We've got a customer who runs fire trucks in hill country, where hoses don't reach the fires on the slopes. They want a multirotor drone that flies out and drops extinguisher balls. They already stock the balls: 150 mm across, 1.3 kg each. It has to carry sixteen, and the pilot must be able to let them go one at a time or four together. A loaded flight should last 9 minutes, with control and video out to 2 km. It works in rain, soot and loose powder, from -10 to 40 °C. If one motor dies, it has to come home.

It lands on a flat pad on the truck, inside a painted ring 2.7 m across. Everything, propellers included, stays in that ring. A cover slides over it, so it can be 900 mm high at most. Two people lift it onto the pad without the balls, so keep it under 50 kg with batteries in. The crew swaps batteries without tools, and changes a broken arm at the truck without opening the body. No ball may drop until somebody standing at the drone has armed that side, and both the pilot and the person at the drone must be able to cut all power.

We expect to build about 100 a year. We're a plastics and metalwork shop. We can't laminate carbon, and our moulds open straight, with no slides. Buy in the motors, propellers and electronics. Can you come back with a layout and the numbers behind it?

The designer's answer:

**Lifting sixteen balls out of a 2.7 m ring**

Sixteen balls weigh 20.8 kg. My opening budget for the rest was 36 kg. Adding up the pieces now gives about 45 kg, because I use moulded skins over an aluminium frame instead of carbon, and because nine minutes and a lost motor call for bigger packs and motors. I size for 66.2 kg at take-off, a weight of 649 N.

Six single rotors would be the simplest layout. If one fails, the opposite one must be throttled to keep the drone level, which leaves four to lift a full load. Twelve single rotors on one circle survive a failure, but within the same span over the tips their propellers shrink to about 0.47 m, 2.1 m² in all. I choose six pods with two contra-rotating rotors each. Their 740 mm propellers sweep 6 × 0.43 = 2.6 m², though the lower rotor works in the upper one's wash. The pods stand 850 mm from the centre, which leaves 110 mm between neighbouring tips and a span of 1,700 + 740 = 2,440 mm. That leaves 130 mm all round for landing error.

Ideal hover power is 649^1.5 / √(2 × 1.2 × 2.58) = 6.6 kW. If half the battery's power reaches the air, I need 13.3 kW. With 85% of that at the shafts, each motor gives 940 W. The chosen motor gives 3.2 N m lasting and 3.5 N m peak at 4,400 rpm. Torque and thrust both follow the square of speed, so hover lies near 3,670 rpm and 2.5 N m. Full torque then gives about 155 N a pod, 1.4 times the weight. I size the structure for 200 N a pod.

Two 12-cell packs of 27 Ah in parallel hold 45.6 V × 54 Ah = 2.46 kWh. A third would add 6.5 kg, bring the drone to 52 kg without balls, past the limit of 50, and need a bay half as long again, so I stay with two.

**Three forked arms, one bolt each**

Six straight arms need six joints round a small hull. I use three arms that fork 535 mm out into two tubes. That makes three joints. The price is twist: one pod at its design load beside a hovering one gives (200 − 108) × 0.425 = 39 N m in the spar.

Each spar is 40 × 3 mm tube in 6061-T6. Two pods pull 400 N at 736 mm from the centre. Even if the lock bolt's hole, at 170 mm, took the whole moment, it would see 226 N m / 2,075 mm³ = 109 MPa against a yield of 240. The branch tubes have 1.5 mm walls and stay below 60 MPa at their rivet holes. A milled node joins the three tubes, bonded and riveted.

The spar's end is turned to 39.75 mm and plugs into a root block bored to 39.8 H7. The block is slit on one side and relieved on the other, so one M6 bolt closes it. I estimate 48 N m of grip or more at a friction of 0.3. If it slips, the bolt still keys the arm. A blind-mate plug carries power and signals, so an arm comes off from outside by that bolt alone.

**A frame with a hole in the middle**

The packs are the heaviest single items. Laid flat on the upper deck, they would sit about 120 mm higher. I stand them in a tray that passes through both decks. They are 253 mm tall and rise 52 mm above it, and they lift straight out under a canopy held by four quarter-turn wing studs. The hole weakens the decks just where the arms bend them. Four webs round the bay therefore join the two 3 mm decks into a box, and strips 35 to 43 mm wide remain beside it. Eight posts carry the keel plate below.

The hull is there to shed the weather, and carries only light things such as the canopy and the antenna's mast. Its two PC-ABS shells are plain 2.5 mm mouldings, and the windows and holes are routed and drilled afterwards because the tools have no slides. The upper shell laps over the lower like an eave, and the intakes have washable foam filters. The canopy is vacuum-formed. Arm skins and hollow legs are PA6-GF30 halves bonded along a seam. Flat frame parts are laser-cut, and small shapes such as the antenna seat are printed in PA12.

**Letting go of one ball**

Magazines with four balls one above another would stand 600 mm tall, under a hull that takes about 370 mm from belly to antenna, and break the 900 mm limit. I lay all sixteen in one layer, where each has a free way down: four dispensers of four, under two beams that also serve as landing gear. Each leg's root sees 649 N × 0.175 m = 114 N m in a 2 g landing, about 11 MPa.

Sixteen separate latches would need sixteen drives. Instead each ball lies in a wire cradle hinged at its outer side, and the noses of four cradles rest on one notched disc. When the notch comes under a nose, the ball pushes its cradle open and falls, and a spring shuts the cradle again. The four noses press with about 23 N, so turning takes 23 × 0.3 × 0.034 = 0.23 N m, and twice that at 2 g. The servo gives 1 N m lasting and 3.2 stalled. Two ball bearings take the disc's load, and a sliding coupler takes up to 1 mm of offset off the servo. The balls press along the disc's axis, so it stays put without power.

One ball from each dispenser keeps the balance. A single outer ball shifts it by only 12.8 N × 0.485 m = 6.2 N m, and a whole side emptied first by 8 × 12.8 N × 0.277 m = 28 N m. The rotors correct that with 28 / 3.4 m = 8 N a pod, of the 155 − 108 = 47 N in hand.

**Wiring and assembly**

Each pack feeds the power board through its own electronic switch. A 6 mm pair runs inside arm and tube to each pod. The switches conduct only while a loop through the tail's power button and two stop relays is shut. One relay is in the radio, for the pilot. The other is in a small receiver under the canopy, for the hand-held stop that the crew carries. A latching button under each rack switches that rack's servo supply. Two rod antennas hang under the front forks, clear of the hull.

The frame is built and wired first, then the shells close over it. Finished arms plug in from the sides, and legs and racks from below. Propellers, packs and canopy follow. The balls are laid in from above on the pad, with the discs turned home.

**Against the brief**

- Sixteen balls: met, 20.8 kg.
- Ring: met, 2,440 mm. Height: met, 788 mm.
- Under 50 kg without balls: met on the estimate of 45 kg; to be weighed.
- Nine minutes loaded: to be tested. Using 84% of 2.46 kWh at 13.3 kW gives 9.3 minutes, too close to count on until a loaded hover is timed. Two 22 Ah packs would save 2.4 kg, but last only 8.0 minutes. Cold packs give less than this sum takes, so for -10 °C they must be kept warm in the truck; how warm has to be worked out from the maker's data.
- One or four balls at a time: met, but on each side of a disc the nearer ball must go first.
- One motor lost: to be tested. Dropping the balls to spare the other motors could hit somebody below, so they must bring the full load home. Idling the opposite rotor leaves ten, at 2.5 × 12/10 = 3.0 N m each and 13,300 × √(12/10) / (2 × 45.6) = 160 A a pack. Motors of 2.4 N m lasting would run a quarter above their rating, so I take 3.2 N m, and battery switches of 200 A, which also covers sagging voltage. The peak of 3.5 N m leaves only a sixth more for steering and gusts.
- Batteries without tools, and an arm changed from outside: met.
- Arming at each side: met for the first load, before the rotors start. A button left latched would arm the next load too, so the release board must demand a fresh press after each landing; that isn't in the model yet. Power cut by the pilot: met. Power cut at the drone: met, by the crew's hand-held radio stop. The tail button, like the arming buttons, lies inside the ring of propellers, so alone it would serve only with the rotors standing. Only the stop's own command opens its relay, so a lost signal can't bring the drone down in flight. A dead receiver would stay hidden too, so the crew tries the stop before each flight.
- 2 km range, rain, soot, powder and temperature: to be tested. The tail's air outlets and the gap round the leg bracket are open, so the bare circuit boards need a protective coating first. At 40 °C the motors have less than a tenth of their lasting torque in hand with one lost, so I try that case hot and fully loaded.
- Shop limits: met; no laminating and no slides. Two large hull moulds and four arm moulds are much tooling for 100 a year, so I have to work out their cost per drone before they are ordered.

I watch three more spots. The balls hang 14 mm above the ground and the skids under the discs 12 mm, so this drone needs its flat pad. I estimate about 150 MPa in the decks' corners beside the battery bay, to be measured on the first frame. The clamp's grip rests on a guessed friction, so I test it on the first arm.

The model that follows isn't released until the release board demands a fresh press to arm each load, and that, the crew's stop, the loaded hover and the flight with one motor lost have been tried.

design.py (build123d, millimetres) builds the pieces and their assembly, and ends with product, the parts list, where each made piece names the folder of its shop programs. Its other words: bodies: what moves as one, the first standing still; joins: how the copies of a body hold; joints: a tree, each at 0 in the pose drawn; stops: copies that meet at the end of a range; springs: their two ends; cables: drawn only; order: each copy with the way it comes from, and how far; show: about six seconds of the product at work; yearly: how many are made in a year; spec: the ratings, loads, sizes and flows of such a product; drives: what moves each axis; tools: tool points with their payload; balances: it walks, flies, swims or balances; tolerances: datums, sizes and fits that matter, by piece. Part 1 of 4:

FILE: design.py
"""Twelve-rotor firefighting drone: three forked arms, six coaxial pods, and four dispensers of four extinguisher balls each.

The nose points to -y. Shells, arms, frame plates and legs are drawn at their height in the aircraft; the rest stands on its own axis.
"""

import functools
import math

from build123d import *


# ---------------------------------------------------------------- layout
POD_CIRCLE = 850  # centre to each rotor axis
ARM_Z = 608  # plane of spars, tubes and pod centres
ARM_TURNS = (0, 120, 240)  # rear, right and left arm; an arm is drawn along +y
FORK = 535  # centre to the fork of an arm
POD_ALONG, POD_ASIDE = POD_CIRCLE * math.cos(math.radians(30)) - FORK, POD_CIRCLE * math.sin(math.radians(30))
BRANCH, BRANCH_ANGLE = math.hypot(POD_ALONG, POD_ASIDE), math.degrees(math.atan2(POD_ASIDE, POD_ALONG))
LEG_X, BEAM_Z = 277, 206  # axis of each rack beam
CLUSTER_Y = 223  # middle of a beam to each dispenser
BALL_D, BALL_Z, BALL_PITCH = 150, 89, 184
BOND, WIDE_BOND = 0.3, 0.4  # play of bonded seats on the diameter: moulded or machined, and printed or laser-cut
CLEAR = {3: 3.4, 4: 4.5, 5: 5.5, 6: 6.6}  # ISO 273 medium clearance holes
CLINCH_HOLE = {4: 5.4, 6: 8.7}  # shanks of self-clinching nuts
PILOT = {2.2: 1.7, 2.9: 2.3, 3.5: 2.8}  # pilot holes of thread-forming screws
EDGE_BREAK, LEAD_IN = 0.4, 0.5  # chamfers
DRAFT, CORE_DRAFT = 2, 0.6  # of moulded faces that show, and of ribs, pins and bores

# ---------------------------------------------------------------- catalogue parts
SWITCH_D, SWITCH_HOLE, SWITCH_HEAD, SWITCH_NUT = 16, 16.2, (18, 2), (19, 3)  # 16 mm push button and its panel hole
SWITCH_THREAD, SWITCH_DEPTH = 15, 30  # its lead is potted in
BUTTON_D, BUTTON_H, BUTTON_TRAVEL = 12, 2.5, 2.5
STANDOFF_L, STANDOFF_FLATS, STANDOFF_SHANK = 8, 5.5, 4.2  # M3, hexagon and self-clinching
RIVET_D, RIVET_HOLE = 4, 4.1
BEAM_PLUG = (5, 13)  # head, and depth in the tube
GROMMET_HOLE, GROMMET_BORE, GROMMET_FLANGE = 16, 12, (20, 2)  # passes a servo's plug
LIMITER_D = 6  # compression limiter, where a screw clamps the belly to the keel
WELL_NUT, WELL_NUT_FLANGE = (6, 11), (9, 1)  # M3 rubber expansion nut
STUD_D, STUD_L, STUD_HEAD, STUD_WING, STUD_LEAD = 5, 10, (12, 2), (20, 2, 12), 6  # quarter-turn stud; its cam draws 1.5 mm in that quarter
RECEPTACLE, RECEPTACLE_FLANGE, RECEPTACLE_NUT, RETAINER = (10, 8), (14, 1.9), (13, 3), (9, 0.8)
ARM_PLUG_L, ARM_NOSE, ARM_KEY, ARM_SOCKET, SOCKET_EARS = 24, (28, 12), 12, (42, 18, 44), (62, 3)  # blind-mate pair at an arm's root; key: axis to its flat
SOCKET_SCREWS = [(26, 6), (-26, -6)]
LEG_PLUG_D, LEG_NECK, LEG_NOSE, LEG_KEY = 16, 14, (12, 14), 5  # blind-mate pair at each end of a leg: the socket's thread, the plug's square neck, its nose and the flat on that
LEG_FLANGE, LEG_SOCKET_L, LEG_GAP = (20, 2), 14, 9  # gap: from the leg's end to the socket's panel
SNAP_RING, SNAP_GROOVE = (16, 1), (19.6, 1.2)  # SB 19, of flat wire: its bore and thickness
STRAP, BUCKLE = (25, 1.2), (36, 31, 10)
PORT_DEEP = 1  # sockets of the bought units

# ---------------------------------------------------------------- hull
WALL, SHELL, SHEET = 2.8, 2.5, 2  # walls of mouldings, of the hull and of the formed canopy
SEAM_Z, SEAM_KNEE, SEAM_SLOPE = 569, -225, 0.22  # the seam between the shells is level behind its knee, and falls to the tip of the nose
TUCK, RIM = SHELL + WELL_NUT_FLANGE[1], {1: -8, -1: 6}  # the lower shell lies this far within its sizes, and the upper one laps over it like an eave; their rims, from the seam
RIM_DROP = [(-600, 7), (-422, 7), (-402, 0)]  # y, and how much shorter that lap is round the tip
RUN_OUT, FORM_DRAFT, BLEND = 22, 3, 2  # the forms run on past the seam; draft where a shell shrinks onto its tool, and radius in its creases
TIP, ROOT = -436, 323  # y of the nose's tip, and of the face that each arm plugs into
# y, height of the crown; half width and height of the top's edge; half width at the seam, and upright band above and below it; half width and height of knuckle and belly
FUSELAGE = [
    (TIP - 1, 546, 21, 540, 31, 12, 6, 22, 507, 11, 503),
    (-424, 571, 44, 550, 56, 11, 6, 34, 505, 17, 500),
    (-395, 605, 74, 574, 85, 10, 6, 46, 494, 23, 483),
    (-345, 635, 102, 604, 113, 9, 6, 66, 469, 41, 445),
    (-275, 655, 124, 629, 148, 9, 6, 97, 455, 71, 420),
    (-195, 664, 130, 639, 162, 9, 6, 125, 455, 102, 417),
    (-90, 669, 131, 644, 166, 9, 6, 135, 457, 117, 417),
    (20, 676, 125, 646, 160, 9, 6, 133, 459, 117, 417),
    (100, 688, 113, 648, 144, 9, 6, 122, 461, 107, 417),
    (210, 682, 80, 652, 112, 14, 6, 97, 463, 88, 417),
    (ROOT + 2, 664, 44, 654, 70, 46, 6, 59, 466, 50, 417),
]
BELLY_Z = FUSELAGE[-1][-1] + TUCK
SHOULDER = [  # along a front arm, rows as for the fuselage
    (60, 646, 66, 640, 90, 46, 6, 77, 544),
    (130, 652, 66, 647, 90, 46, 6, 75, 545),
    (190, 650, 57, 645, 82, 46, 6, 65, 546),
    (250, 640, 48, 636, 74, 46, 6, 56, 548),
    (ROOT + 2, 638, 42, 634, 66, 46, 6, 49, 550),
]
ROOT_GAP, SPAR_HOLE = 0.5, 41  # between a band and the wall that closes the hull behind it, and the spar's way through that wall
TAIL_CUT = [(245, 409), (285, 520), (340, 523), (340, 409)]  # y, z of the step under the tail
INTAKE = [(-198, 244, 196), (-100, 235, 188), (0, 196, 160), (92, 132, 112)]  # y, outer edge at the seam and at the floor
INTAKE_Z, INTAKE_IN = (450, 543, 592), 96  # floor, lintel and top; inner edge
INTAKE_FACE = Plane((0, INTAKE[0][0] + TUCK, SEAM_Z), x_dir=(1, 0, 0), z_dir=Vector(0, -1, 0).rotate(Axis.X, DRAFT))
MOUTH = [(x, z - SEAM_Z) for x, z in ((141, 469), (188, 469), (221, INTAKE_Z[1]), (168, INTAKE_Z[1]))]  # in the lip that is bonded to that face
LIP_DEEP, LIP_WALL, FILTER_T, FILTER_LIP = 14, (5, 2), 8, 1.5  # wall at the foot and at the edge
AIR_HOLES, AIR_HOLE_D = [(173, 488 - SEAM_Z), (188, 525 - SEAM_Z)], 32  # behind the filter
GILL_Y, GILL_Z, GILL_R, GILL_DEEP = (-216, -237, -258), (474, 518), 6, 2.8  # flutes in the nose's flanks
SEAT_Z, SEAT_GAP, SEAT_LEANS = 643, 2, (50, 55, 52, 25, 52, 55, 50, 40)  # ledge that the canopy stands on; the gap round it, whose walls lean out
GASKET_T, GASKET_FREE = 2, 3  # foam, squeezed by a third when the canopy meets the flanges of its receptacles
CANOPY_BASE = [(82, -252), (104, -218), (104, 74), (84, 118)]
CANOPY_TOP = [(60, -194), (78, -170), (78, 66), (62, 112)]
CANOPY_Z = (SEAT_Z + GASKET_T, 658, 739)  # base, break and top, over the packs' leads
CANOPY_RIBS, CANOPY_RIB_PITCH, CANOPY_RIB = 8, 15, (8, 1.8)  # radius and height
HATCH = [(68, -240), (80, -216), (80, 86), (70, 111)]  # opening under the canopy, clear of both packs
CANOPY_STUDS, SCOOP_R = [(x, y) for y in (-180, 45) for x in (92, -92)], 16
BELLY_SCREWS, DIMPLE_R = [(70, -140), (76, 72), (56, 150)], 6  # on the left side
SEAM_SCREWS, SHOULDER_SCREW = (-385, -270, 45, 250), 290  # y on each flank, and along each shoulder
CAMERA, CAMERA_D, CAMERA_L = Plane((0, -420, 501), x_dir=(1, 0, 0), z_dir=(0, 0.54, 0.84)), 18, 32  # z points into the hull
MAST_Y, MAST_Z, MAST_X = 296, 673, 23  # pad on the tail, and half the distance of the posts
MAST_D, MAST_L, MAST_FOOT = 16, 77, (74, 42, 5)
MAST_WALL, MAST_LEAD, MAST_SCREWS, DISC_SCREWS = 1, 10, [(0, 12), (0, -12)], [(0, 24), (0, -24)]
DISC_D, DISC_Z = 96, (745, 765, 788)  # satellite antenna: underside of its seat, joint and top
TAIL_FOOT, TAIL_KNEE = (Vector(0, y, z) for y, z in TAIL_CUT[:2])
TAIL_PANEL = Plane(TAIL_FOOT + (TAIL_KNEE - TAIL_FOOT) * 0.6, x_dir=(1, 0, 0), z_dir=(TAIL_KNEE - TAIL_FOOT).cross(Vector(1, 0, 0))).offset(-TUCK)  # carries the power button
OUTLETS, OUTLET_D = [(x, y) for y in (10, -10) for x in (46, 27, -27, -46)], 13  # in that panel, for the cooling air

# ---------------------------------------------------------------- frame
PLATE_T = 3
KEEL_Z = 426  # underside of the keel plate
BLOCK_Y, BLOCK_W, BLOCK_H = (130, 210), 64, 48  # root block, along its arm
BLOCK_SCREWS = [(x, y) for y in (140, 200) for x in (26, -26)]
BLOCK_BORE, BLOCK_LEAD_IN, BLOCK_THREAD, BLOCK_SLIT, SOCKET_THREAD = 39.8, 1, 12, 2, 7
BLOCK_RELIEF = 7.5  # depth of the saw cut opposite the slit; it leaves a thin hinge that the block closes on
LOCK_Y, LOCK_HOLE = 170, 6.2  # the bolt that keeps an arm plugged in, and draws the slit block tight on its spar; tightened to 8 N m
LOCK_SLEEVE, SLEEVE_HOLE = (8, 0.8, 38.5), 8.1  # across the spar; it keeps that bolt from the cables
SPACER_D, SPACER_WALL, SPACER_L = 12, 2.5, {"rear": 52, "front": 18}  # tubes from the deck up through the shell, which guide that bolt
LOWER_DECK_Z, UPPER_DECK_Z = ARM_Z - BLOCK_H / 2 - PLATE_T, ARM_Z + BLOCK_H / 2
DECK_TOP = UPPER_DECK_Z + PLATE_T
DECK_WAIST = [(44, 164), (98, 120), (108, 6)]  # the strips beside the battery bay carry the arms' bending
RECEPTACLE_ROOM = 14  # holes in the upper deck under the canopy's rear receptacles
DECK_FRONT, DECK_TONGUE = -126, [(72, -136), (72, -240), (44, -312)]
# Four webs round the battery bay join the decks into a box; the posts that carry keel, packs and legs are bolted right through them.
WEB_T, WEB_PILLAR, WEB_WINDOW, WEB_WINDOW_R = 10, 14, 30, 10
SIDE_WEB_X, SIDE_WEB_BOLT, SIDE_WEB_SCREW = 72, 28, 88
CROSS_WEB_Y, CROSS_WEB_BOLT, CROSS_WEB_SCREW = 105, 60, 20
SIDE_WEB_L, CROSS_WEB_L = 2 * CROSS_WEB_Y - WEB_T - 1, 2 * SIDE_WEB_X + WEB_T
LEG_POSTS = [(x * SIDE_WEB_X, y * SIDE_WEB_BOLT) for y in (1, -1) for x in (1, -1)]
END_POSTS = [(x * CROSS_WEB_BOLT, y * CROSS_WEB_Y) for y in (1, -1) for x in (1, -1)]
WEB_SCREWS = [(x * u, y * v) for u, v in ((SIDE_WEB_X, SIDE_WEB_SCREW), (CROSS_WEB_SCREW, CROSS_WEB_Y)) for y in (1, -1) for x in (1, -1)]
DECK_POSTS = [(66, -234), (-66, -234)]
KEEL = [(58, 222), (84, 130), (96, 50), (96, -50), (82, -150), (56, -232)]
POST_D, POST_L, POST_THREAD = 10, LOWER_DECK_Z - KEEL_Z - PLATE_T, 14
RISER_X, RISER_D = 80, 22  # the legs' sockets in the keel, and the holes that clear them in the bracket
RISERS = [(RISER_X, 0), (-RISER_X, 0)]
BATTERY, BATTERY_Y, BATTERY_LEAD, BATTERY_LEAD_D, BATTERY_HANDLE_Y = (122, 91, 253), 49, (47, 28), 8, -28
POCKET_PLAY, TRAY_WALL, TRAY_FLOOR, TRAY_LEAD_IN = 2, 1.5, 5, 12  # each pack drops straight down into a pocket of its own
BATTERY_Z = KEEL_Z + PLATE_T + TRAY_FLOOR
POCKET = (BATTERY[0] + 2 * POCKET_PLAY, BATTERY[1] + 2 * POCKET_PLAY)
TRAY = (POCKET[0] + 2 * TRAY_WALL, 2 * BATTERY_Y + POCKET[1] + 2 * TRAY_WALL)
BAY, BAY_R, STRAP_WAY = (TRAY[0] + 1, TRAY[1] + 1), 6, 1.6
TRAY_SCREWS, TRAY_EAR = [(x, y) for y in (103, -103) for x in (38, -38)], (9, 12)  # in ears, outside the packs
POWER_BOARD, POWER_BOARD_Y, BOARD_T = (120, 110), -186, 1.6
POWER_BOARD_HOLES = [(x, y) for y in (49, -49) for x in (48, -48)]
MAIN_SWITCH, MAIN_SWITCH_Y, MAIN_SWITCH_SCREW = (110, 36, 18), 20, 34  # one for each pack, on the upper deck over the power board
STOP_RECEIVER, STOP_Y, STOP_SCREW = (50, 26, 14), -129, 20  # for the crew's hand-held stop; on the upper deck, under the plastic canopy
STOP_SCREWS, STOP_LEADS = [(STOP_SCREW, STOP_Y), (-STOP_SCREW, STOP_Y)], [(8, STOP_Y - 5), (-8, STOP_Y - 5)]
RELEASE_BOARD, RELEASE_BOARD_Y = (76, 52), 168
RELEASE_BOARD_HOLES = [(x, y) for y in (21, -21) for x in (33, -33)]
HUB_BOARD, HUB_BOARD_Y = (72, 44), -284
HUB_BOARD_HOLES = [(x, y) for y in (17, -17) for x in (31, -31)]
CONVERTER, CONVERTER_AT, UNIT_SCREW = (40, 66, 18), [(32, -186), (-32, -186)], 24  # UNIT_SCREW: each side of a unit's middle
RADIO, RADIO_Y = (44, 76, 20), -282
CONTROLLER, CONTROLLER_Y = (90, 56, 24), -180
DAMPER_D, DAMPER_H, DAMPER_WAIST = 15, 15, 9  # four of 0.8 N/mm carry the controller at 25 Hz, well under the rotors' 45 to 147 Hz
DAMPERS = [(x, CONTROLLER_Y + y) for y in (18, -18) for x in (34, -34)]

# ---------------------------------------------------------------- arms
BAND_T = 10
ARM_START, BAND_GAP = ROOT + BAND_T, 0.5  # the gap takes the gate's stub and a bead of sealant
FRONT_ARM = [  # rows as for the fuselage, about a seam at the spar's height
    (ARM_START - 1, 638, 42, 634, 65, 7, 41, 48, 553),
    (425, 636, 35, 632, 54, 7, 26, 37, 562),
    (485, 636, 28, 632, 43, 6, 17, 28, 573),
    (FORK, 633, 14, 629, 25, 5, 6, 14, 586),
]
REAR_ARM = [
    (ARM_START - 1, 660, 44, 652, 69, 7, 41, 58, 526),
    (425, 644, 35, 639, 58, 7, 30, 48, 539),
    (495, 637, 28, 632, 45, 6, 22, 36, 555),
    (FORK, 633, 14, 629, 25, 5, 6, 14, 586),
]
ARM_RIBS, BRANCH_RIB = (343, 368, 393, 418, 438, 458, 490, 503), 25  # saddles of spar and tubes
HUB_D, HUB_ENDS = 68, {1: (32, 648), -1: (46, 580)}  # the fork's middle: diameter and height of its top and bottom
SLEEVE = [(12, 26.5, 32.5, 25), (32, 26, 29.5, 25), (55, 24.2, 24.6, 24.2), (82, 22.5, 22.5, 22.5)]  # along a branch: half width, height above and below the axis
TUBE_D, TUBE_WALL, TUBE_START, TUBE_RIVET = 40, 1.5, 14, 64  # wall, start and rivet
SPAR_WALL, SPAR_Y, SPAR_RIVET = 3, (135, FORK - TUBE_START), 474
SPAR_SEAT, SPAR_SEAT_END, SPAR_TAPER = BLOCK_BORE - 0.05, BLOCK_Y[1] + 4, 3  # turned end that the root block grips, js7 in H7, anodised and kept free of grease
RIVET_SEAT = 22.4  # axis to the heads of the rivets that pin shell, tube and fork node together
NODE_T, NODE_R, NODE_COAX = 38, 9, 10  # the fork node's blank and its inside corners; the antenna cables' way
NODE_SPIGOTS = [  # direction from the fork, diameter, bore, end and rivet
    (-90, TUBE_D - 2 * SPAR_WALL - BOND, 28, 70, FORK - SPAR_RIVET), *[(90 - side * BRANCH_ANGLE, TUBE_D - 2 * TUBE_WALL - BOND, 31, 72, TUBE_RIVET) for side in (1, -1)]]
SMA_D, SMA_PITCH, SMA_HOLE, SMA_L, SMA_NUT = 6.35, 0.706, 6.5, 11, (8, 2)  # SMA bulkhead socket, 1/4-36: panel hole, threaded length and nut
STUB_D, STUB_L, ROD_D, ROD_L = 25, 45, 13, 234

# ---------------------------------------------------------------- pods, x along the tube
POD_D, POD_BORE, POD_H = 85, 79, 78
POD_GROOVES, POD_GROOVE_PITCH, POD_GROOVE = 6, 8, (3, 1.2)
POD_SCREW_Z = 35
TUBE_END = 42  # past the pod's axis
TUBE_PORT = 25  # cable holes in the tube
COLLAR = [(-86, 43), (-62, 45), (-30, 51)]  # x and diameter
BEZEL, BEZEL_X, CAP_X, BEZEL_SCREW_Z = (46, 62), 47, 44, 27  # faces of a lamp's bezel and of a side pod's flush cap
LAMP_PODS, CAP_PODS = (0, 1, 3, 4), (2, 5)
PLUG_X, PLUG_BORE, PLUG_SCREW_X, PLUG_SCREW_HOLE = 20, 27, 26, 2.4  # a bezel's or cap's plug in the tube
LENS, LENS_T = (32, 42), 2
LAMP_BOARD_D, LAMP_BOARD_X = 30, 36
PLATE_FLANGE = 4  # motor plate
PLATE_SPIGOT, SPIGOT_D, PLATE_BORE, PLATE_CENTRE, SUNK_M4 = 8, POD_BORE - 0.1, 70, 16, 9
MOTOR_Z = POD_H / 2 + PLATE_FLANGE
MOTOR_D, MOTOR_H, MOTOR_BASE = 88, 37, 6
STATOR_D, STATOR_H, MOTOR_SHAFT, MOTOR_BEARING = 81, 20, 12, (24, 6)  # 6901 bearings
MOTOR_CIRCLE, MOTOR_LEAD, MOTOR_LEAD_D = 36, (-14, 24), 9  # four M4, and the hole that takes the phase leads down beside the speed controller
ADAPTER_D, ADAPTER_H, PROP_CIRCLE, PROP_BORE = 32, 18, 23, 10  # four M3 round a centring boss
PROP_SEAT = MOTOR_H + ADAPTER_H
PROP_HUB_D, PROP_HUB_H, CAP_T = 38, 13, 3
BLADE = [(12, 26, 4, 10), (42, 36, 20, 9), (90, 62, 24, 6), (150, 60, 15, 5), (220, 49, 10.5, 4), (295, 35, 7.5, 3), (345, 22, 6.5, 2), (370, 8, 6, 1)]  # radius, chord, angle, thickness
PROP_TURNS = [(46, -19), (21, 32), (-90, 6), (-29, -106), (-29, 56), (-101, -71)]
ESC, ESC_SCREWS = (56, 34, 12.5), [(23, -11), (-23, 11)]
ESC_PHASES, ESC_PORT = [(8, 13), (14, 13), (20, 13)], (20, 20)  # in its free face: the motor's three sockets, and those of supply and signal

# ---------------------------------------------------------------- legs and beams, on the left side
LEG_DEPTH, LEG_WALL, LEG_END = 84, 3.2, 280
LEG = [(30, 374), (150, 374), (234, 340), (243, 328), (243, LEG_END), (311, LEG_END), (311, 331), (297, 349), (160, 417), (30, 417)]
LEG_PANEL = [(128, 388), (152, 388), (240, 352), (262, 330), (262, 300), (292, 300), (292, 326), (284, 337), (156, 403), (128, 403)]
LEG_SEAM = (296, 2, 0.6)  # height, width and depth of the seam round a leg's foot
LEG_RIBS = [(118, 395, 0), (196, 377, -24), (268, 342, -48)]  # x, z and lean of the ribs
LEG_BOLTS, LEG_BOLT_Z = (45, 92), 390
BRACKET_L, BRACKET_IN, BRACKET_Z, BRACKET_NOTCH = 204, LEG_DEPTH + 0.6, 374, (24, 387)
BOX_X, BOX, BOX_SCREW_Y, SENSOR = 70, (60, 80, 22), 34, (46, 52, 15)  # screws and sensor
SPIGOT, SPIGOT_Z, SPIGOT_BOLTS = (60, 76), 254, [(13, 267), (-13, 267)]
COUPLING_DEPTH = 92
COUPLING = [(224, 38, 60), (236, 54, 72), (260, 78, COUPLING_DEPTH), (275, 78, COUPLING_DEPTH), (LEG_END + 1, 72, 87)]  # z, across, along the beam
COUPLING_PAD = (82, 14, 28)  # on both flanks of its collar: across them, high, and along the beam
SLEEVE_D, COUPLING_L, COUPLING_BOLT_Y = 49, 84, 33
NUB_D, NUB_Z, DRAIN_D = 32, 152, 3
BEAM_L = 546
BEAM_WALL, BEAM_PORT, BEAM_BOLT_HOLE = 2, 20, 5.2

# ---------------------------------------------------------------- dispensers, y toward the leg
RING_D, RING_T, RING_Y, RING_BORE = 52, 12, 29, 40.2  # two rings carry a dispenser on its beam; their cross bolts draw them tight on it
RING_SCREW_X, RING_THREAD = 18, 9
LID = (84, 88)
LEAD_Y, LEAD_HOLE = 12, 14  # where the servo's lead rises, and its hole in the beam
COLUMN, COLUMN_R, COLUMN_Z, COLUMN_WALL = (56, 84), 13, (38, 174), 3.2
COLUMN_BOLTS = [(x, y) for y in (16, -16) for x in (35, -35)]
HOOP_Z, HOOP_D, HOOP_W, HOOP_T = 94, 160, 13, 4
HINGE_X, HINGE_W, HINGE_H, HINGE_GROOVE = 85, 32, 12, 4  # from the ball's centre, outward along the diagonal
HINGE_BODY, HINGE_WING, HINGE_SCREW = (-4.5, 15), (4, 52, 5), (10.5, 13)  # from and to; start, width and thickness of the stop wing; screws
CRADLE_OPEN = 72  # where the wire meets the wings: clear of the falling ball and of the next dispenser's cradles
HINGE_Z = HOOP_Z - HINGE_GROOVE / 2
WIRE_D, WIRE_BEND, CRADLE_SIDE, CRADLE_APEX = 3.5, 5.5, 21, 115
SPRING_ROOM, SPRING_BACK, HOOP_NOTCH = 22, 8.5, 6.5  # between the hinge's lugs; axis to the back of that room in block and plate
FINGER_Y, FINGER_L, WIRE_HEAD = -7.2, 12, (5.5, 1.5)  # one end of the wire is the spring's lever, the other is headed; neither pulls out of its lug
SPRING_D, COIL_R, COIL_TURNS, COIL_PITCH = 1.3, 5, 9, 1.4  # shuts an empty cradle with 125 N mm, four times its weight's moment
SPRING_START, SPRING_LEG, SPRING_HOOK, SPRING_PRELOAD = 20, 9.3, (9.5, 5, 2), 80  # angle and length of the fixed leg; reach, length and bend of the hook; preload in degrees
ARBOR_D, ARBOR_Y = 7.8, (-5, SPRING_ROOM / 2 - 0.4)  # keeps the coil on the hinge's axis
FOOT_Z, FOOT_T, FOOT_BOSS, PAD_Y, PAD_D = 32, 6, (28, 47), 62, 25  # the pads keep the balls 14 mm off the ground
FOOT_SCREWS, FOOT_HOLE, FOOT_SHOULDER = [(22.5, 0), (-22.5, 0), (0, 36.5), (0, -36.5)], 4, 16
GUARD_T, GUARD_Z, GUARD_Y, GUARD_LEG, SUNK_M3 = 12, (12, 18), 45, 8, 6.8  # skid under the release disc
BEARING, BEARING_Z, BEARING_SEAT = (10, 19, 5), (34, 39), 18.98  # 6800 in an N7 seat
RELEASE_D, RELEASE_T, RELEASE_TOP, RELEASE_SUNK = 68, 6, 25, (13, 3)  # the washer lies in a counterbore
NOTCH_X, NOTCH_D, NOTCH_RAMP = 31, 25, 5.5  # the notch's ramp lifts a nose that has sunk into it back onto the disc
SPINDLE_FLATS, SPINDLE_HEAD, SPINDLE_SLOT = 8, (22, 47.5, 54.5), (8.7, 5)
SPINDLE_COLLAR, SPINDLE_THREAD, SPACER_BORE = 12.5, 11, 10.1
COUPLER_H, COUPLER_PLAY = 8.5, 0.3  # Oldham disc between horn and spindle, which takes up 1 mm of offset
SERVO_Z, SHELF_T, SERVO_HORN = 76.5, 8, (20, 8.5)
SERVO, SERVO_AXIS, SERVO_UP, SERVO_EARS, SERVO_HOLES = (40.4, 20, 36.7), 10.1, 10, (54.5, 2.5), (49.5, 10)  # standard servo, 25-tooth spline
SERVO_SCREWS = [(x * SERVO_HOLES[1] / 2, SERVO_AXIS - SERVO[0] / 2 + y * SERVO_HOLES[0] / 2) for y in (1, -1) for x in (1, -1)]

UP, DOWN = (Align.CENTER, Align.CENTER, Align.MIN), (Align.CENTER, Align.CENTER, Align.MAX)
FLIP = Rot(180, 0, 0)


# ================================================================ shape helpers
def both_sides(half):
    return [*half, *[(-x, y) for x, y in reversed(half)]]


def on_arms(points):
    return [turned(at, a) for a in ARM_TURNS for at in points]


def turned(point, angle):
    v = Vector(*point).rotate(Axis.Z, angle)
    return v.X, v.Y


def sides_of(points):
    """The inward normal of each side of a polygon."""
    ring = [Vector(*p) for p in points]
    hand = math.copysign(1, sum(a.cross(b).Z for a, b in zip(ring, ring[1:] + ring[:1])))
    return [Vector(a.Y - b.Y, b.X - a.X).normalized() * hand for a, b in zip(ring, ring[1:] + ring[:1])]


def within_sides(point, normals, depths):
    """Where a corner comes to lie when its two sides move in by those depths."""
    (m, n), (a, b) = normals, depths
    moved = Vector(*point) + (m + n) * ((a + b) / 2 / (1 + m.dot(n))) + (m - n) * ((a - b) / 2 / max(1 - m.dot(n), 0.01))
    return moved.X, moved.Y


def inset(points, by):
    """The polygon whose sides lie `by` further in: one depth, or one for each side."""
    normals, depths = sides_of(points), by if isinstance(by, list) else [by] * len(points)
    return [within_sides(point, (normals[k - 1], normals[k]), (depths[k - 1], depths[k])) for k, point in enumerate(points)]


def oblong(length, width, at=(0, 0), turn=0):
    corners = [turned((x * length / 2, y * width / 2), turn) for x, y in ((-1, -1), (1, -1), (1, 1), (-1, 1))]
    return [(at[0] + x, at[1] + y) for x, y in corners]


def rounded(points, radius=0):
    """A flat face through the points, with its corners rounded."""
    face = Face(Wire.make_polygon(points))
    face = face if face.normal_at().Z > 0 else Face(Wire.make_polygon(points[::-1]))
    return face.fillet_2d(radius, face.vertices()) if radius else face


def prism(face, low, high, plane=Plane.XY):
    return Solid.extrude(plane.offset(low) * face, plane.z_dir * (high - low))


def rod(start, end, d):
    start, end = Vector(start), Vector(end)
    return Solid.make_cylinder(d / 2, (end - start).length, Plane(start, z_dir=end - start))


def upright(at, low, high, d):
    return rod((*at, low), (*at, high), d)


def drafted(points, radius, start, end, plane=Plane.XY, angle=CORE_DRAFT):
    """The outline at `start`, drawn to `end` and narrowing by the angle."""
    by = abs(end - start) * math.tan(math.radians(angle))
    ends = ((start, rounded(points, radius)), (end, rounded(inset(points, by), radius and max(radius - by, 0.3))))
    return Solid.make_loft([plane.offset(level) * face.outer_wire() for level, face in ends], ruled=True)


def pin(at, start, end, d, plane=Plane.XY, angle=CORE_DRAFT):
    """A cone of diameter d at `start`, narrowing toward `end` by the angle."""
    far = d - 2 * abs(end - start) * math.tan(math.radians(angle))
    return Solid.make_cone(d / 2, far / 2, abs(end - start), Plane(plane.from_local_coords((*at, start)), x_dir=plane.x_dir, z_dir=plane.z_dir * (end - start)))


def across(points):
    """A profile of y and z, drawn right through along x."""
    return prism(rounded(points), -500, 500, Plane.YZ)


def slab(x=(-500, 500), y=(-500, 700), z=(0, 900)):
    return Solid.make_box(x[1] - x[0], y[1] - y[0], z[1] - z[0], Plane((x[0], y[0], z[0])))


def lathed(profile):
    """The solid of revolution about z of a profile of radii and heights."""
    return Solid.revolve(Plane.XZ * rounded(profile), 360, Axis.Z)


def bead(start, end, radius, seam):
    """A rod with round ends, whose own seam lies toward `seam`."""
    along = (end - start).normalized()
    with BuildPart(mode=Mode.PRIVATE) as rounded_rod:
        with BuildSketch(Plane.XZ):
            SlotCenterToCenter((end - start).length, 2 * radius, rotation=90)
            split(bisect_by=Plane.YZ)
        revolve(axis=Axis.Z)
    return Plane((start + end) / 2, x_dir=seam - along * seam.dot(along), z_dir=along) * rounded_rod.part


def creases(body):
    """The sharp hollow edges of a body."""
    faces = {}
    for face in body.faces():
        for edge in face.edges():
            faces.setdefault(edge, []).append(face)
    normals = {edge: [face.normal_at(edge @ 0.5) for face in pair] for edge, pair in faces.items() if len(pair) == 2 and edge.length > 4}
    return [edge for edge, (a, b) in normals.items() if a.get_angle(b) > 75 and body.is_inside(edge @ 0.5 + (a - b).normalized() * 0.3)]


def met(body, start, way):
    """The plane that touches a body where a ray first meets it; its z points out."""
    point, normal = body.find_intersection_points(Axis(start, way))[0]
    return Plane(point, z_dir=normal)


def even(rows, count):
    """Rows at even steps, on curves that pass through the given ones and never overshoot them."""
    steps = [math.hypot(b[0] - a[0], max(abs(v - u) for u, v in zip(a[1:], b[1:]))) for a, b in zip(rows, rows[1:])]
    rates = [[(v - u) / h for u, v in zip(a, b)] for a, b, h in zip(rows, rows[1:], steps)]
    slopes = [rates[0], *([2 * p * q / (p + q) if p * q > 0 else 0 for p, q in zip(a, b)] for a, b in zip(rates, rates[1:])), rates[-1]]
    out = []
    for i in range(count):
        s, k = i * sum(steps) / (count - 1), 0
        while k < len(steps) - 1 and s > steps[k]:
            s, k = s - steps[k], k + 1
        t, h = s / steps[k], steps[k]
        out.append([(1 + 2 * t) * (1 - t) ** 2 * a + t * (1 - t) ** 2 * h * p + t * t * (3 - 2 * t) * b + t * t * (t - 1) * h * q for a, b, p, q in zip(rows[k], rows[k + 1], slopes[k], slopes[k + 1])])
    return out


def skin(outlines, wall=0, crowned=True):
    """A faceted body through outlines (y, corners), or the room a wall inside it. A crowned one has an arc through its last, first and second corner."""
    wires = []
    for k, (y, corners) in enumerate(outlines):
        (before, these), (after, those) = outlines[max(k - 1, 0)], outlines[min(k + 1, len(outlines) - 1)]
        normals, drifts = sides_of(corners), [(Vector(*b) - Vector(*a)) / (after - before) for a, b in zip(these, those)]
        pairs = list(zip(normals[-1:] + normals, normals))
        if crowned:  # the arc is level at its crown, and twice as steep as its chords at its ends
            down = Vector(0, -1)
            steep = [2 * chord.dot(down) * chord - down for chord in pairs[0]]
            pairs[0], pairs[1], pairs[-1] = (down, down), (steep[1], pairs[1][1]), (pairs[-1][0], steep[0])
        moved = [within_sides(corner, pair, [wall * math.hypot(1, drift.dot(normal)) for normal in pair]) for corner, pair, drift in zip(corners, pairs, drifts)]
        first, *rest = [Vector(x, y, z) for x, z in moved]
        top = [Edge.make_three_point_arc(rest[-1], first, rest[0])] if crowned else [Edge.make_line(rest[-1], first), Edge.make_line(first, rest[0])]
        wires.append(Wire([*top, *(Edge.make_line(a, b) for a, b in zip(rest, rest[1:]))]))
    return Solid.make_loft(wires)


def half_outline(row, seam, side):
    """The corners of a row above (side 1) or below (-1) the seam; its band runs on past the seam, where the shell is cut."""
    _, crown, x, z, width, above, below, *under = row
    lean = math.tan(math.radians(DRAFT))
    if side > 0:
        return [(0, crown), *both_sides([(x, z), (width - above * lean, seam + above), (width + RUN_OUT * lean, seam - RUN_OUT)])]
    return [(0, seam + RUN_OUT + 3), *both_sides([(width + RUN_OUT * lean, seam + RUN_OUT), (width - below * lean, seam - below), *zip(under[::2], under[1::2])])]


def half_body(rows, seam_at, side, wall, count=8):
    return skin([(row[0], half_outline(row, seam_at(row[0]), side)) for row in even(rows, count)], wall)


def past_end(y, z, way, side, angle=1):
    """All that lies beyond the drafted end of a half shell, which is at y where it meets its seam z."""
    lean = way * 200 * math.tan(math.radians(angle))
    return across([(y + lean, z - side * 200), (y - lean, z + side * 200), (y + way * 300, z + side * 200), (y + way * 300, z - side * 200)])


# Each shell is its outer form, less the same form a wall further in.
def seam_at(y):
    return SEAM_Z + SEAM_SLOPE * min(y - SEAM_KNEE, 0)


def past_rim(side, more=0):
    """All that lies beyond the rim of the upper (1) or lower (-1) shell."""
    rim, nose = RIM[side] - side * more, RIM_DROP if side < 0 and not more else [(-600, 0)]
    return across([*[(y, seam_at(y) + rim - drop) for y, drop in (*nose, (SEAM_KNEE, 0), (600, 0))], (600, SEAM_Z - side * 300), (-600, SEAM_Z - side * 300)])


def left_and_right(solids):
    return [*solids, *(solid.mirror(Plane.YZ) for solid in solids)]


def intake(side, wall):
    floor, _, top = INTAKE_Z
    lean, band, run, outlines = math.tan(math.radians(DRAFT)), 10 if side > 0 else 5, RUN_OUT + 2, []
    for y, high, low in even([(INTAKE[0][0] - 1, *INTAKE[0][1:]), *INTAKE[1:]], 6):
        flank = [(high - band * lean, SEAM_Z + band * side), (high + run * lean, SEAM_Z - run * side), (INTAKE_IN, SEAM_Z - run * side)]
        outlines.append((y, [(INTAKE_IN, top), *flank] if side > 0 else [(INTAKE_IN, floor - 0.06 * (low - INTAKE_IN)), (low, floor), *flank]))
    return skin(outlines, wall, crowned=False) - past_end(INTAKE[0][0] + wall, SEAM_Z, -1, side, DRAFT)


@functools.cache
def hull_body(side, wall):
    """Fuselage, shoulders, intakes and the mast's pad on one side of the seam, a wall within their sizes."""
    shoulder, cuts = half_body(SHOULDER, lambda y: SEAM_Z, side, wall, 6), [past_end(TIP + wall, seam_at(TIP), -1, side, DRAFT)]
    step = rounded(inset(TAIL_CUT, -wall), wall + FORM_DRAFT)
    pad = inset(oblong(MAST_FOOT[0] + 4, 150, (0, MAST_Y - 30)), 0.8 * wall)
    with BuildPart() as body:
        add(half_body(FUSELAGE, seam_at, side, wall, 22))
        add(cuts + [prism(step, -500, 500, Plane.YZ)] * (side < 0), mode=Mode.SUBTRACT)
        add([Rot(0, 0, a) * shoulder for a in ARM_TURNS[1:]] + [drafted(pad, 0, MAST_Z - wall, MAST_Z - 23, angle=-15)] * (side > 0))
        add(left_and_right(intake(side, wall).solids()))
        add([past_rim(side, 8), *(Rot(0, 0, a) * past_end(ROOT - ROOT_GAP - wall, SEAM_Z, 1, side, 1.5) for a in ARM_TURNS)], mode=Mode.SUBTRACT)
        fillet(creases(body.part), BLEND + wall)
    return body.part


def gills(wall):
    """Flutes that fade out toward the belly, or the room that they take inside."""
    flutes = []
    for y in GILL_Y:
        low, high = (met(hull_body(-1, TUCK), (400, y, z), (-1, 0, 0)) for z in GILL_Z)
        flutes.append(bead(low.origin + low.z_dir * (GILL_R + 0.8), high.origin + high.z_dir * (GILL_R - GILL_DEEP), GILL_R + wall, high.z_dir))
    return left_and_right(flutes)


def seam_places():
    """Where screws draw the lap shut, with z out of the upper shell."""
    upper, shoulder, middle = hull_body(1, 0), Rot(0, 0, ARM_TURNS[2]), sum(RIM.values()) / 2
    rays = [((400, y, seam_at(y) + middle), (-1, 0, 0)) for y in SEAM_SCREWS] + [((shoulder * Pos(-200, SHOULDER_SCREW, SEAM_Z + middle)).position, (shoulder * Pos(1, 0)).position)]
    left = [met(upper, *ray) for ray in rays]
    return [Plane((hand * at.origin.X, at.origin.Y, at.origin.Z), z_dir=(hand * at.z_dir.X, at.z_dir.Y, at.z_dir.Z)).location for hand in (1, -1) for at in left]


@functools.cache
def upper_shell_form(wall=0):
    leans, high = [math.radians(a) for a in SEAT_LEANS], 59  # up past the hull's crown
    outlines = [(up, inset(both_sides(CANOPY_BASE), [-SEAT_GAP - up * math.tan(a) - wall / math.cos(a) for a in leans])) for up in (-wall, high)]
    seat = Solid.make_loft([(Pos(0, 0, SEAT_Z + up) * rounded(points, 10 + SEAT_GAP + wall)).outer_wire() for up, points in outlines], ruled=True)
    with BuildPart() as form:
        add(hull_body(1, wall))
        add(seat.fillet(2 * BLEND + wall, seat.edges().group_by(Axis.Z)[0]), mode=Mode.SUBTRACT)
    return form.part


@functools.cache
def lower_shell_form(wall=0):
    """Dimples in the belly reach up to the keel."""
    top, radius, deep = KEEL_Z - SHELL + wall, DIMPLE_R + 0.25 * wall, KEEL_Z - BELLY_Z + wall
    dimple = lathed([(0, top), (radius, top), (radius + 2 * deep, top - deep), (0, top - deep)])
    with BuildPart() as form:
        add(hull_body(-1, TUCK + wall))
        add([*gills(wall), *(Pos(*at) * dimple for at in both_sides(BELLY_SCREWS))], mode=Mode.SUBTRACT)
    return form.part


def hatch_outline():
    return rounded(both_sides(HATCH), 10)


def leg_opening():
    """The leg bracket stands out through it."""
    return rounded(oblong(BRACKET_L + 4, BRACKET_IN + 2 * PLATE_T + 4), 4)


def mouth_outline(by=0):
    return rounded(inset(MOUTH, by), 5 - by)


def upper_shell_holes():
    """Each as the place on the outside that it is drilled from, and its diameter."""
    locks = [Pos(met(hull_body(1, 0), (*at, 800), (0, 0, -1)).origin) for at in on_arms([(0, LOCK_Y)])]
    spars = [Plane(met(hull_body(1, 0), (*turned((0, 400), a), ARM_Z), (*turned((0, -1), a), 0)).origin, z_dir=(*turned((0, 1), a), 0)).location for a in ARM_TURNS]
    return [*[(at, CLEAR[3]) for at in seam_places()], *[(at, SPACER_D + WIDE_BOND) for at in locks], *[(at, SPAR_HOLE) for at in spars], *[(Pos(*at, SEAT_Z), RECEPTACLE[0] + 0.2) for at in CANOPY_STUDS],
            *[(Pos(x, MAST_Y + y, MAST_Z), CLEAR[4]) for x, y in MAST_SCREWS], (Pos(-MAST_X, MAST_Y, MAST_Z), MAST_LEAD)]


def lower_shell_holes():
    return [*[(at * Pos(0, 0, -TUCK), WELL_NUT[0]) for at in seam_places()], *[(Pos(*at, KEEL_Z - SHELL) * FLIP, LIMITER_D + 0.5) for at in both_sides(BELLY_SCREWS)],
            *[(INTAKE_FACE.location * Pos(*at), AIR_HOLE_D) for at in both_sides(AIR_HOLES)], (CAMERA.location * FLIP, CAMERA_D + BOND), (TAIL_PANEL.location, SWITCH_HOLE), *[(TAIL_PANEL.location * Pos(*at), OUTLET_D) for at in OUTLETS]]


def drilled(holes):
    return [at * upright((0, 0), -SHELL - 4, 4, d) for at, d in holes]


def make_upper_shell():
    """The hatch is cut out of the moulding, and takes the gate with it."""
    outer, room, holes = upper_shell_form(), upper_shell_form(SHELL), drilled(upper_shell_holes())
    with BuildPart() as shell:
        add(outer)
        add(past_rim(1), mode=Mode.SUBTRACT)
        add(room, mode=Mode.SUBTRACT)
        add([prism(hatch_outline(), SEAT_Z - SHELL - 1, SEAT_Z + 1), *holes], mode=Mode.SUBTRACT)
    return shell.part.fix()


def make_lower_shell():
    outer, room, holes = lower_shell_form(), lower_shell_form(SHELL), drilled(lower_shell_holes())
    with BuildPart() as shell:
        add(outer)
        add(past_rim(-1), mode=Mode.SUBTRACT)
        add(room, mode=Mode.SUBTRACT)
        add([prism(leg_opening(), BELLY_Z - 1, KEEL_Z), *holes], mode=Mode.SUBTRACT)
    return shell.part


def make_left_intake_lip():
    """Stands on the intake's face, z = 0. Its filter is pushed in past a ledge, and pulls out to be washed."""
    with BuildPart() as lip:
        for z, wall in zip((0, LIP_DEEP), LIP_WALL):
            with BuildSketch(Plane.XY.offset(z)):
                add(mouth_outline(-wall))
        loft(ruled=True)
        add([prism(mouth_outline(), 0, FILTER_T), prism(mouth_outline(FILTER_LIP), 0, LIP_DEEP), prism(mouth_outline(), FILTER_T + FILTER_LIP, LIP_DEEP)], mode=Mode.SUBTRACT)
    return lip.part


def make_right_intake_lip():
    left = make_left_intake_lip()
    with BuildPart() as lip:
        add(left.mirror(Plane.YZ))
    return lip.part


def make_air_filter():
    with BuildPart() as pad:
        with BuildSketch():
            add(mouth_outline())
        extrude(amount=FILTER_T)
    return pad.part


def canopy_ribs(wall):
    """Beads up the front face, or the hollows behind them."""
    low, high = Vector(0, CANOPY_BASE[0][1], CANOPY_Z[1]), Vector(0, CANOPY_TOP[0][1], CANOPY_Z[2])
    (radius, rise), slope = CANOPY_RIB, (high - low).normalized()
    inward = slope.cross(Vector(1, 0, 0))
    ends = [end + inward * (radius - rise) for end in (low + slope * 11, high - slope * 17)]
    return [bead(*(end + ((k - (CANOPY_RIBS - 1) / 2) * CANOPY_RIB_PITCH, 0) for end in ends), radius - wall, inward) for k in range(CANOPY_RIBS)]


@functools.cache
def canopy_form(wall=0):
    """The studs stand in scoops of its sides, whose floors lie on the gasket."""
    (foot, knee, crown), base, top = CANOPY_Z, both_sides(CANOPY_BASE), both_sides(CANOPY_TOP)
    leans = [math.atan2((Vector(*high) - Vector(*low)).dot(normal), crown - knee) for low, high, normal in zip(base, top, sides_of(base))]
    levels = [(inset(base, wall - 0.3), foot - 8), (inset(base, wall + 0.5), knee - 0.4 * wall), (inset(top, [wall * (1 - math.sin(a)) / math.cos(a) for a in leans]), crown - wall)]
    scoop = drafted(inset(oblong(4 * SCOOP_R, 2 * SCOOP_R, (SCOOP_R, 0)), -wall), SCOOP_R - 2 + wall, foot + SHEET - wall, crown + 5, angle=-4)
    scoop = scoop.fillet(FORM_DRAFT + wall, scoop.edges().group_by(Axis.Z)[0])
    with BuildPart() as form:
        add([Solid.make_loft([(Pos(0, 0, z) * rounded(points, 10 - wall)).outer_wire() for points, z in levels], ruled=True), *canopy_ribs(wall)])
        add([Pos(x, y) * Rot(0, 0, 180 * (x < 0)) * scoop for x, y in CANOPY_STUDS], mode=Mode.SUBTRACT)
    return form.part


def make_canopy():
    outer, room = canopy_form(), canopy_form(SHEET)
    with BuildPart() as canopy:
        add(outer)
        add(room, mode=Mode.SUBTRACT)
        add([slab(z=(0, CANOPY_Z[0])), *[upright(at, CANOPY_Z[0] - 1, CANOPY_Z[1], CLEAR[STUD_D]) for at in CANOPY_STUDS]], mode=Mode.SUBTRACT)
    return canopy.part


def shell_of(form):
    outer, room = form
    with BuildPart() as shell:
        add(outer)
        add(room, mode=Mode.SUBTRACT)
    return shell.part


def make_canopy_gasket():
    with BuildPart() as gasket:
        with BuildSketch():
            add(rounded(both_sides(CANOPY_BASE), 10))
            add(hatch_outline(), mode=Mode.SUBTRACT)
            with Locations(*CANOPY_STUDS):
                Circle(RECEPTACLE_FLANGE[0] / 2 + 0.25, mode=Mode.SUBTRACT)
        extrude(amount=GASKET_FREE)
    return gasket.part


def make_well_nut():
    """Its flange lies in the lap, whose outside is z = 0."""
    (d, length), (flange, thick) = WELL_NUT, WELL_NUT_FLANGE
    with BuildPart() as nut:
        add(lathed([(1.5, -SHELL), (flange / 2, -SHELL), (flange / 2, -TUCK), (d / 2, -TUCK), (d / 2, -TUCK - length + thick), (1.5, -TUCK - length + thick)]))
    return nut.part


def make_canopy_stud():
    (head, thick), (span, blade, high) = STUD_HEAD, STUD_WING
    with BuildPart() as stud:
        add(lathed([(0, -STUD_L), (STUD_D / 2 - 1, -STUD_L), (STUD_D / 2, 1 - STUD_L), (STUD_D / 2, 0), (head / 2, 0), (head / 2, thick), (0, thick)]))
        with BuildSketch(Plane.YZ):
            with Locations((0, thick + high / 2 - 0.5)):
                RectangleRounded(span, high, 4)
        extrude(amount=blade / 2, both=True)
    return stud.part


def make_stud_receptacle():
    """Its flange stands on z = 0, and sets the gasket's squeeze."""
    (d, length), (flange, high), bore, sunk = RECEPTACLE, RECEPTACLE_FLANGE, STUD_D / 2, RETAINER[0] / 2 + 0.3
    with BuildPart() as receptacle:
        add(lathed([(bore, -length), (d / 2, -length), (d / 2, 0), (flange / 2, 0), (flange / 2, high), (sunk, high), (sunk, high - 1), (bore, high - 1)]))
    return receptacle.part


def panel_nut(flats, high, bore):
    """Hangs from z = 0."""
    with BuildPart() as nut:
        with BuildSketch():
            RegularPolygon(flats / 2, 6, major_radius=False)
            Circle(bore / 2, mode=Mode.SUBTRACT)
        extrude(amount=-high)
    return nut.part


def make_mast_foot():
    length, width, thick = MAST_FOOT
    with BuildPart() as foot:
        with BuildSketch():
            RectangleRounded(length, width, 12)
        extrude(amount=thick)
        with Locations((MAST_X, 0, thick), (-MAST_X, 0, thick)):
            Cone(13.5, 10.5, 12, align=UP)
        add(Pos(MAST_X, 0) * lathed([(0, thick), (12, thick), (12, 16), (18, 24), (18, 38), (11, 48), (0, 48)]))  # knuckle
        with Locations((MAST_X, 0, thick), (-MAST_X, 0, thick)):
            Cylinder((MAST_D + WIDE_BOND) / 2, 60, align=UP, mode=Mode.SUBTRACT)
        add([upright(at, 0, thick, CLEAR[4]) for at in MAST_SCREWS] + [upright((-MAST_X, 0), 0, thick, MAST_LEAD)], mode=Mode.SUBTRACT)
    return foot.part


def tube(d, wall, start, end):
    with BuildPart() as stock:
        with BuildSketch(Plane.XY.offset(start)):
            Circle(d / 2)
            Circle(d / 2 - wall, mode=Mode.SUBTRACT)
        extrude(amount=end - start)
    return stock.part


def make_mast_post():
    return tube(MAST_D, MAST_WALL, 0, MAST_L)


def make_antenna_seat():
    height, socket = DISC_Z[1] - DISC_Z[0], MAST_Z + MAST_FOOT[2] + MAST_L - DISC_Z[0]
    with BuildPart() as seat:
        add(lathed([(0, 0), (36, 0), (DISC_D / 2 - 2, height - 4), (DISC_D / 2 - 2, height), (0, height)]))
        add(upright((0, 0), socket + 3, height, 72), mode=Mode.SUBTRACT)
        add([upright(at, 0, height, 11) for at in DISC_SCREWS])
        add([upright((x, 0), 0, socket, MAST_D + WIDE_BOND) for x in (MAST_X, -MAST_X)] + [upright((-MAST_X, 0), 0, height, MAST_LEAD)], mode=Mode.SUBTRACT)
        for at in DISC_SCREWS:
            add([upright(at, 0, height, CLEAR[3]), upright(at, 0, height - 5, 6.5)], mode=Mode.SUBTRACT)
    return seat.part

def make_satellite_antenna():
    height = DISC_Z[2] - DISC_Z[1]
    with BuildPart() as dome:
        add(lathed([(0, 0), (DISC_D / 2, 0), (DISC_D / 2, 9), (DISC_D / 2 - 12, height), (0, height)]))
        fillet(dome.edges().filter_by(GeomType.CIRCLE).filter_by(lambda e: e.center().Z > 1), 8)
        add([upright(at, 0, 7, 3) for at in DISC_SCREWS], mode=Mode.SUBTRACT)
    return dome.part


# ================================================================ arms
def branch_place(side):
    """x along a branch, from the fork."""
    return Pos(0, FORK, ARM_Z) * Rot(0, 0, 90 - side * BRANCH_ANGLE)


def arm_body(rows, side, wall):
    """Arm, hub and sleeves on one side of the seam, or the room a wall inside them."""
    end_d, end_z = HUB_ENDS[side]
    rise, rim = abs(end_z - ARM_Z) - wall, HUB_D / 2 - wall
    with BuildPart() as hub:
        with BuildSketch(Plane.XZ):
            with BuildLine():
                RadiusArc((rim, 0), (end_d / 2 - wall / 2, rise), -1.5 * rise)
                Polyline((end_d / 2 - wall / 2, rise), (0, rise), (0, -8), (rim + 0.3, -8), (rim, 0))
            make_face()
        revolve(axis=Axis.Z)
    with BuildPart() as sleeve:
        for x, half, above, below in SLEEVE[:-1] if wall else SLEEVE:
            with BuildSketch(Plane.YZ.offset(x)):
                Ellipse((above if side > 0 else below) - wall + 0.05, half - wall, rotation=-90 * side)
        loft()
        end = SLEEVE[-2 if wall else -1][0] - 1.5
        add([Rot(0, 0, -90) * past_end(end, 0, 1, side, 3), slab(z=sorted((-4 * side, -60 * side)))], mode=Mode.SUBTRACT)
    with BuildPart() as body:
        add([half_body(rows, lambda y: ARM_Z, side, wall, 7), Pos(0, FORK, ARM_Z) * Rot(90 - 90 * side, 0, 90) * hub.part, *(branch_place(hand) * sleeve.part for hand in (1, -1))])
    return body.part


@functools.cache
def arm_form(front, side):
    """Half of a forked arm."""
    rows, level = FRONT_ARM if front else REAR_ARM, Plane((0, 0, ARM_Z), x_dir=(1, 0, 0), z_dir=(0, 0, 1))
    rivets = [(0, SPAR_RIVET), *(tuple((branch_place(hand) * Pos(TUBE_RIVET, 0)).position)[:2] for hand in (1, -1))]
    antenna, hub = side > 0 or front, abs(HUB_ENDS[side][1] - ARM_Z)
    with BuildPart() as outer:
        add(arm_body(rows, side, 0))
        add([slab(z=sorted((ARM_Z, ARM_Z - side * 200))), past_end(ARM_START + BAND_GAP, ARM_Z, -1, side, CORE_DRAFT), *[upright((0, FORK), ARM_Z + side * (hub - 9), ARM_Z + side * 50, SMA_HOLE)] * antenna,
             *[cut for at in rivets for cut in (pin(at, side * RIVET_SEAT, side * 90, 8.8, level, -1), upright(at, ARM_Z + side * 15, ARM_Z + side * 30, RIVET_HOLE + 0.2))]], mode=Mode.SUBTRACT)
    with BuildPart() as room:
        add(arm_body(rows, side, WALL))
        ribs = [oblong(160, 1.8, (0, y)) for y in ARM_RIBS] + [oblong(1.8, 56, tuple((branch_place(hand) * Pos(BRANCH_RIB, 0)).position)[:2], 90 - hand * BRANCH_ANGLE) for hand in (1, -1)]
        add([*[drafted(rib, 0, -side, side * 90, level, -CORE_DRAFT) for rib in ribs], pin(rivets[0], side * 15, side * 90, 13, level, -1)], mode=Mode.SUBTRACT)
        add([rod((0, ROOT, ARM_Z), (0, SPAR_Y[1], ARM_Z), TUBE_D + BOND), *(branch_place(hand) * rod((TUBE_START, 0, 0), (100, 0, 0), TUBE_D + BOND) for hand in (1, -1))])
    return outer.part, room.part


def make_front_arm_top():
    return shell_of(arm_form(True, 1))


def make_front_arm_bottom():
    return shell_of(arm_form(True, -1))


def make_rear_arm_top():
    return shell_of(arm_form(False, 1))


def make_rear_arm_bottom():
    return shell_of(arm_form(False, -1))


def band(rows):
    """The bright end rib of an arm, drawn flat about the spar's axis."""
    _, crown, x, z, width, above, below, foot, bottom = rows[0]
    corners = [Vector(u, v - ARM_Z) for u, v in both_sides([(x, z), (width, ARM_Z + above), (width, ARM_Z - below), (foot, bottom)])]
    with BuildPart() as rib:
        with BuildSketch():
            with BuildLine():
                ThreePointArc(corners[-1], (0, crown - ARM_Z), corners[0])
                Polyline(*corners)
            make_face()
            Circle((TUBE_D + WIDE_BOND) / 2, mode=Mode.SUBTRACT)
            with Locations((42, -14), (-42, -14)):  # lightening holes
                SlotOverall(40, 22, rotation=90, mode=Mode.SUBTRACT)
            with Locations((0, (bottom - ARM_Z - TUBE_D / 2) / 2)):
                RectangleRounded(44, ARM_Z - TUBE_D / 2 - bottom - 20, 6, mode=Mode.SUBTRACT)
        extrude(amount=BAND_T, dir=(0, 0, 1))
    return rib.part


def make_front_band():
    return band(FRONT_ARM)


def make_rear_band():
    return band(REAR_ARM)


def make_spar():
    (start, end), seat, outer, bore = SPAR_Y, SPAR_SEAT / 2, TUBE_D / 2, TUBE_D / 2 - SPAR_WALL
    profile = [(bore, start), (seat - LEAD_IN, start), (seat, start + LEAD_IN), (seat, SPAR_SEAT_END), (outer, SPAR_SEAT_END + SPAR_TAPER), (outer, end), (bore, end)]
    with BuildPart() as spar:
        add(lathed(profile), rotation=(-90, 0, 0))
        add([upright((0, LOCK_Y), -30, 30, SLEEVE_HOLE), upright((0, SPAR_RIVET), -30, 30, RIVET_HOLE)], mode=Mode.SUBTRACT)
    return spar.part


def make_lock_sleeve():
    d, wall, length = LOCK_SLEEVE
    return tube(d, wall, -length / 2, length / 2)


def make_rear_lock_spacer():
    return tube(SPACER_D, SPACER_WALL, 0, SPACER_L["rear"])


def make_front_lock_spacer():
    return tube(SPACER_D, SPACER_WALL, 0, SPACER_L["front"])


def node_outline(radius=NODE_R):
    with BuildSketch() as outline:
        for turn, _, _, end, _ in NODE_SPIGOTS:
            Rectangle(end, NODE_T, rotation=turn, align=(Align.MIN, Align.CENTER))
        if radius:
            fillet(outline.vertices().filter_by(lambda v: math.hypot(v.X, v.Y) < NODE_T), radius)
    return outline.face()


def make_fork_node():
    """Joins spar and branch tubes, metal to metal: a hollow spigot is bonded and riveted in each. The fork is the origin."""
    blank, half = prism(node_outline(), -NODE_T / 2, NODE_T / 2), NODE_T / 2 + 1
    with BuildPart() as node:
        add(blank)
        add([Rot(0, 0, turn) * slab(x=(TUBE_START, 100), y=(-2 * half, 2 * half), z=(-half, half)) for turn, *_ in NODE_SPIGOTS], mode=Mode.SUBTRACT)
        for turn, d, _, end, _ in NODE_SPIGOTS:
            add(Rot(0, 0, turn) * Rot(0, 90, 0) * lathed([(0, TUBE_START), (d / 2, TUBE_START), (d / 2, end - LEAD_IN), (d / 2 - LEAD_IN, end), (0, end)]))
        for turn, _, bore, end, rivet in NODE_SPIGOTS:
            add([Rot(0, 0, turn) * cut for cut in (rod((0, 0, 0), (end, 0, 0), bore), upright((rivet, 0), -half, half, RIVET_HOLE))], mode=Mode.SUBTRACT)
        add(upright((0, 0), -half, half, NODE_COAX), mode=Mode.SUBTRACT)
    return node.part


def keyed_nose(d, key, low, high):
    """A plug's round nose along z, or the room for it; a flat toward +x clocks it."""
    return upright((0, 0), low, high, d) - slab(x=(key, d), z=(low, high))


def make_arm_plug():
    """Bonded in the spar, whose end is z = 0."""
    d, length = ARM_NOSE
    with BuildPart() as plug:
        add(keyed_nose(d, ARM_KEY, 0, length))
        chamfer(plug.edges().group_by(Axis.Z)[-1], 1.5)
        Cylinder((TUBE_D - 2 * SPAR_WALL - BOND) / 2, ARM_PLUG_L, align=DOWN)
    return plug.part


def make_arm_socket():
    """On the root block's inner face, z = 0; its leads leave by its sides."""
    (width, deep, high), (span, thick) = ARM_SOCKET, SOCKET_EARS
    with BuildPart() as socket:
        Box(width, high, deep, align=UP)
        with BuildSketch():
            RectangleRounded(span, 22, 3)
            with Locations(*SOCKET_SCREWS):
                Circle(CLEAR[3] / 2, mode=Mode.SUBTRACT)
        extrude(amount=thick)
        add(keyed_nose(ARM_NOSE[0] + BOND, ARM_KEY + BOND / 2, 0, ARM_NOSE[1] + BLOCK_Y[0] - SPAR_Y[0] + 0.5), mode=Mode.SUBTRACT)
    return socket.part


def make_branch_tube():
    with BuildPart() as branch:
        add(tube(TUBE_D, TUBE_WALL, TUBE_START - BRANCH, TUBE_END), rotation=(0, 90, 0))
        add([upright((0, 0), -30, 30, TUBE_PORT), upright((PLUG_SCREW_X, 0), -30, 30, PLUG_SCREW_HOLE), upright((TUBE_RIVET - BRANCH, 0), -30, 30, RIVET_HOLE)], mode=Mode.SUBTRACT)
    return branch.part


def make_antenna_socket():
    """Its flange bears on the inside of the panel, z = 0."""
    with BuildPart() as socket:
        with BuildSketch():
            RegularPolygon(SMA_NUT[0] / 2, 6, major_radius=False)
        extrude(amount=-SMA_NUT[1])
        add([upright((0, 0), 0, SMA_L, SMA_D), upright((0, 0), -7, 0, 4.5)])
    return socket.part


def make_antenna_nut():
    with BuildPart() as nut:
        with BuildSketch():
            RegularPolygon(SMA_NUT[0] / 2, 6, major_radius=False)
            Circle(SMA_D / 2, mode=Mode.SUBTRACT)
        extrude(amount=SMA_NUT[1])
    return nut.part


def make_stub_antenna():
    with BuildPart() as stub:
        add(lathed([(0, 0), (STUB_D / 2 + 1.5, 0), (STUB_D / 2 + 1.5, 11), (STUB_D / 2, 13), (STUB_D / 2 - 1, STUB_L), (0, STUB_L)]))
        fillet(stub.edges().sort_by(Axis.Z)[-1], 2)
        add(upright((0, 0), 0, 8, SMA_D), mode=Mode.SUBTRACT)
    return stub.part


def make_rod_antenna():
    with BuildPart() as whip:
        add(lathed([(0, 0), (8, 0), (8, 12), (ROD_D / 2, 15), (ROD_D / 2, ROD_L - 16), (7.5, ROD_L - 15), (7.5, ROD_L), (0, ROD_L)]))
        fillet(whip.edges().sort_by(Axis.Z)[-1], 3)
        add(upright((0, 0), 0, 8, SMA_D), mode=Mode.SUBTRACT)
    return whip.part


# ================================================================ pods
POD_SCREW_TURNS = (45, 135, 225, 315)
MOTOR_SCREWS = [turned((MOTOR_CIRCLE / 2, 0), a) for a in POD_SCREW_TURNS]
PROP_SCREWS = [turned((PROP_CIRCLE / 2, 0), a) for a in POD_SCREW_TURNS]
GROOVE_Z = [(k - (POD_GROOVES - 1) / 2) * POD_GROOVE_PITCH for k in range(POD_GROOVES)]
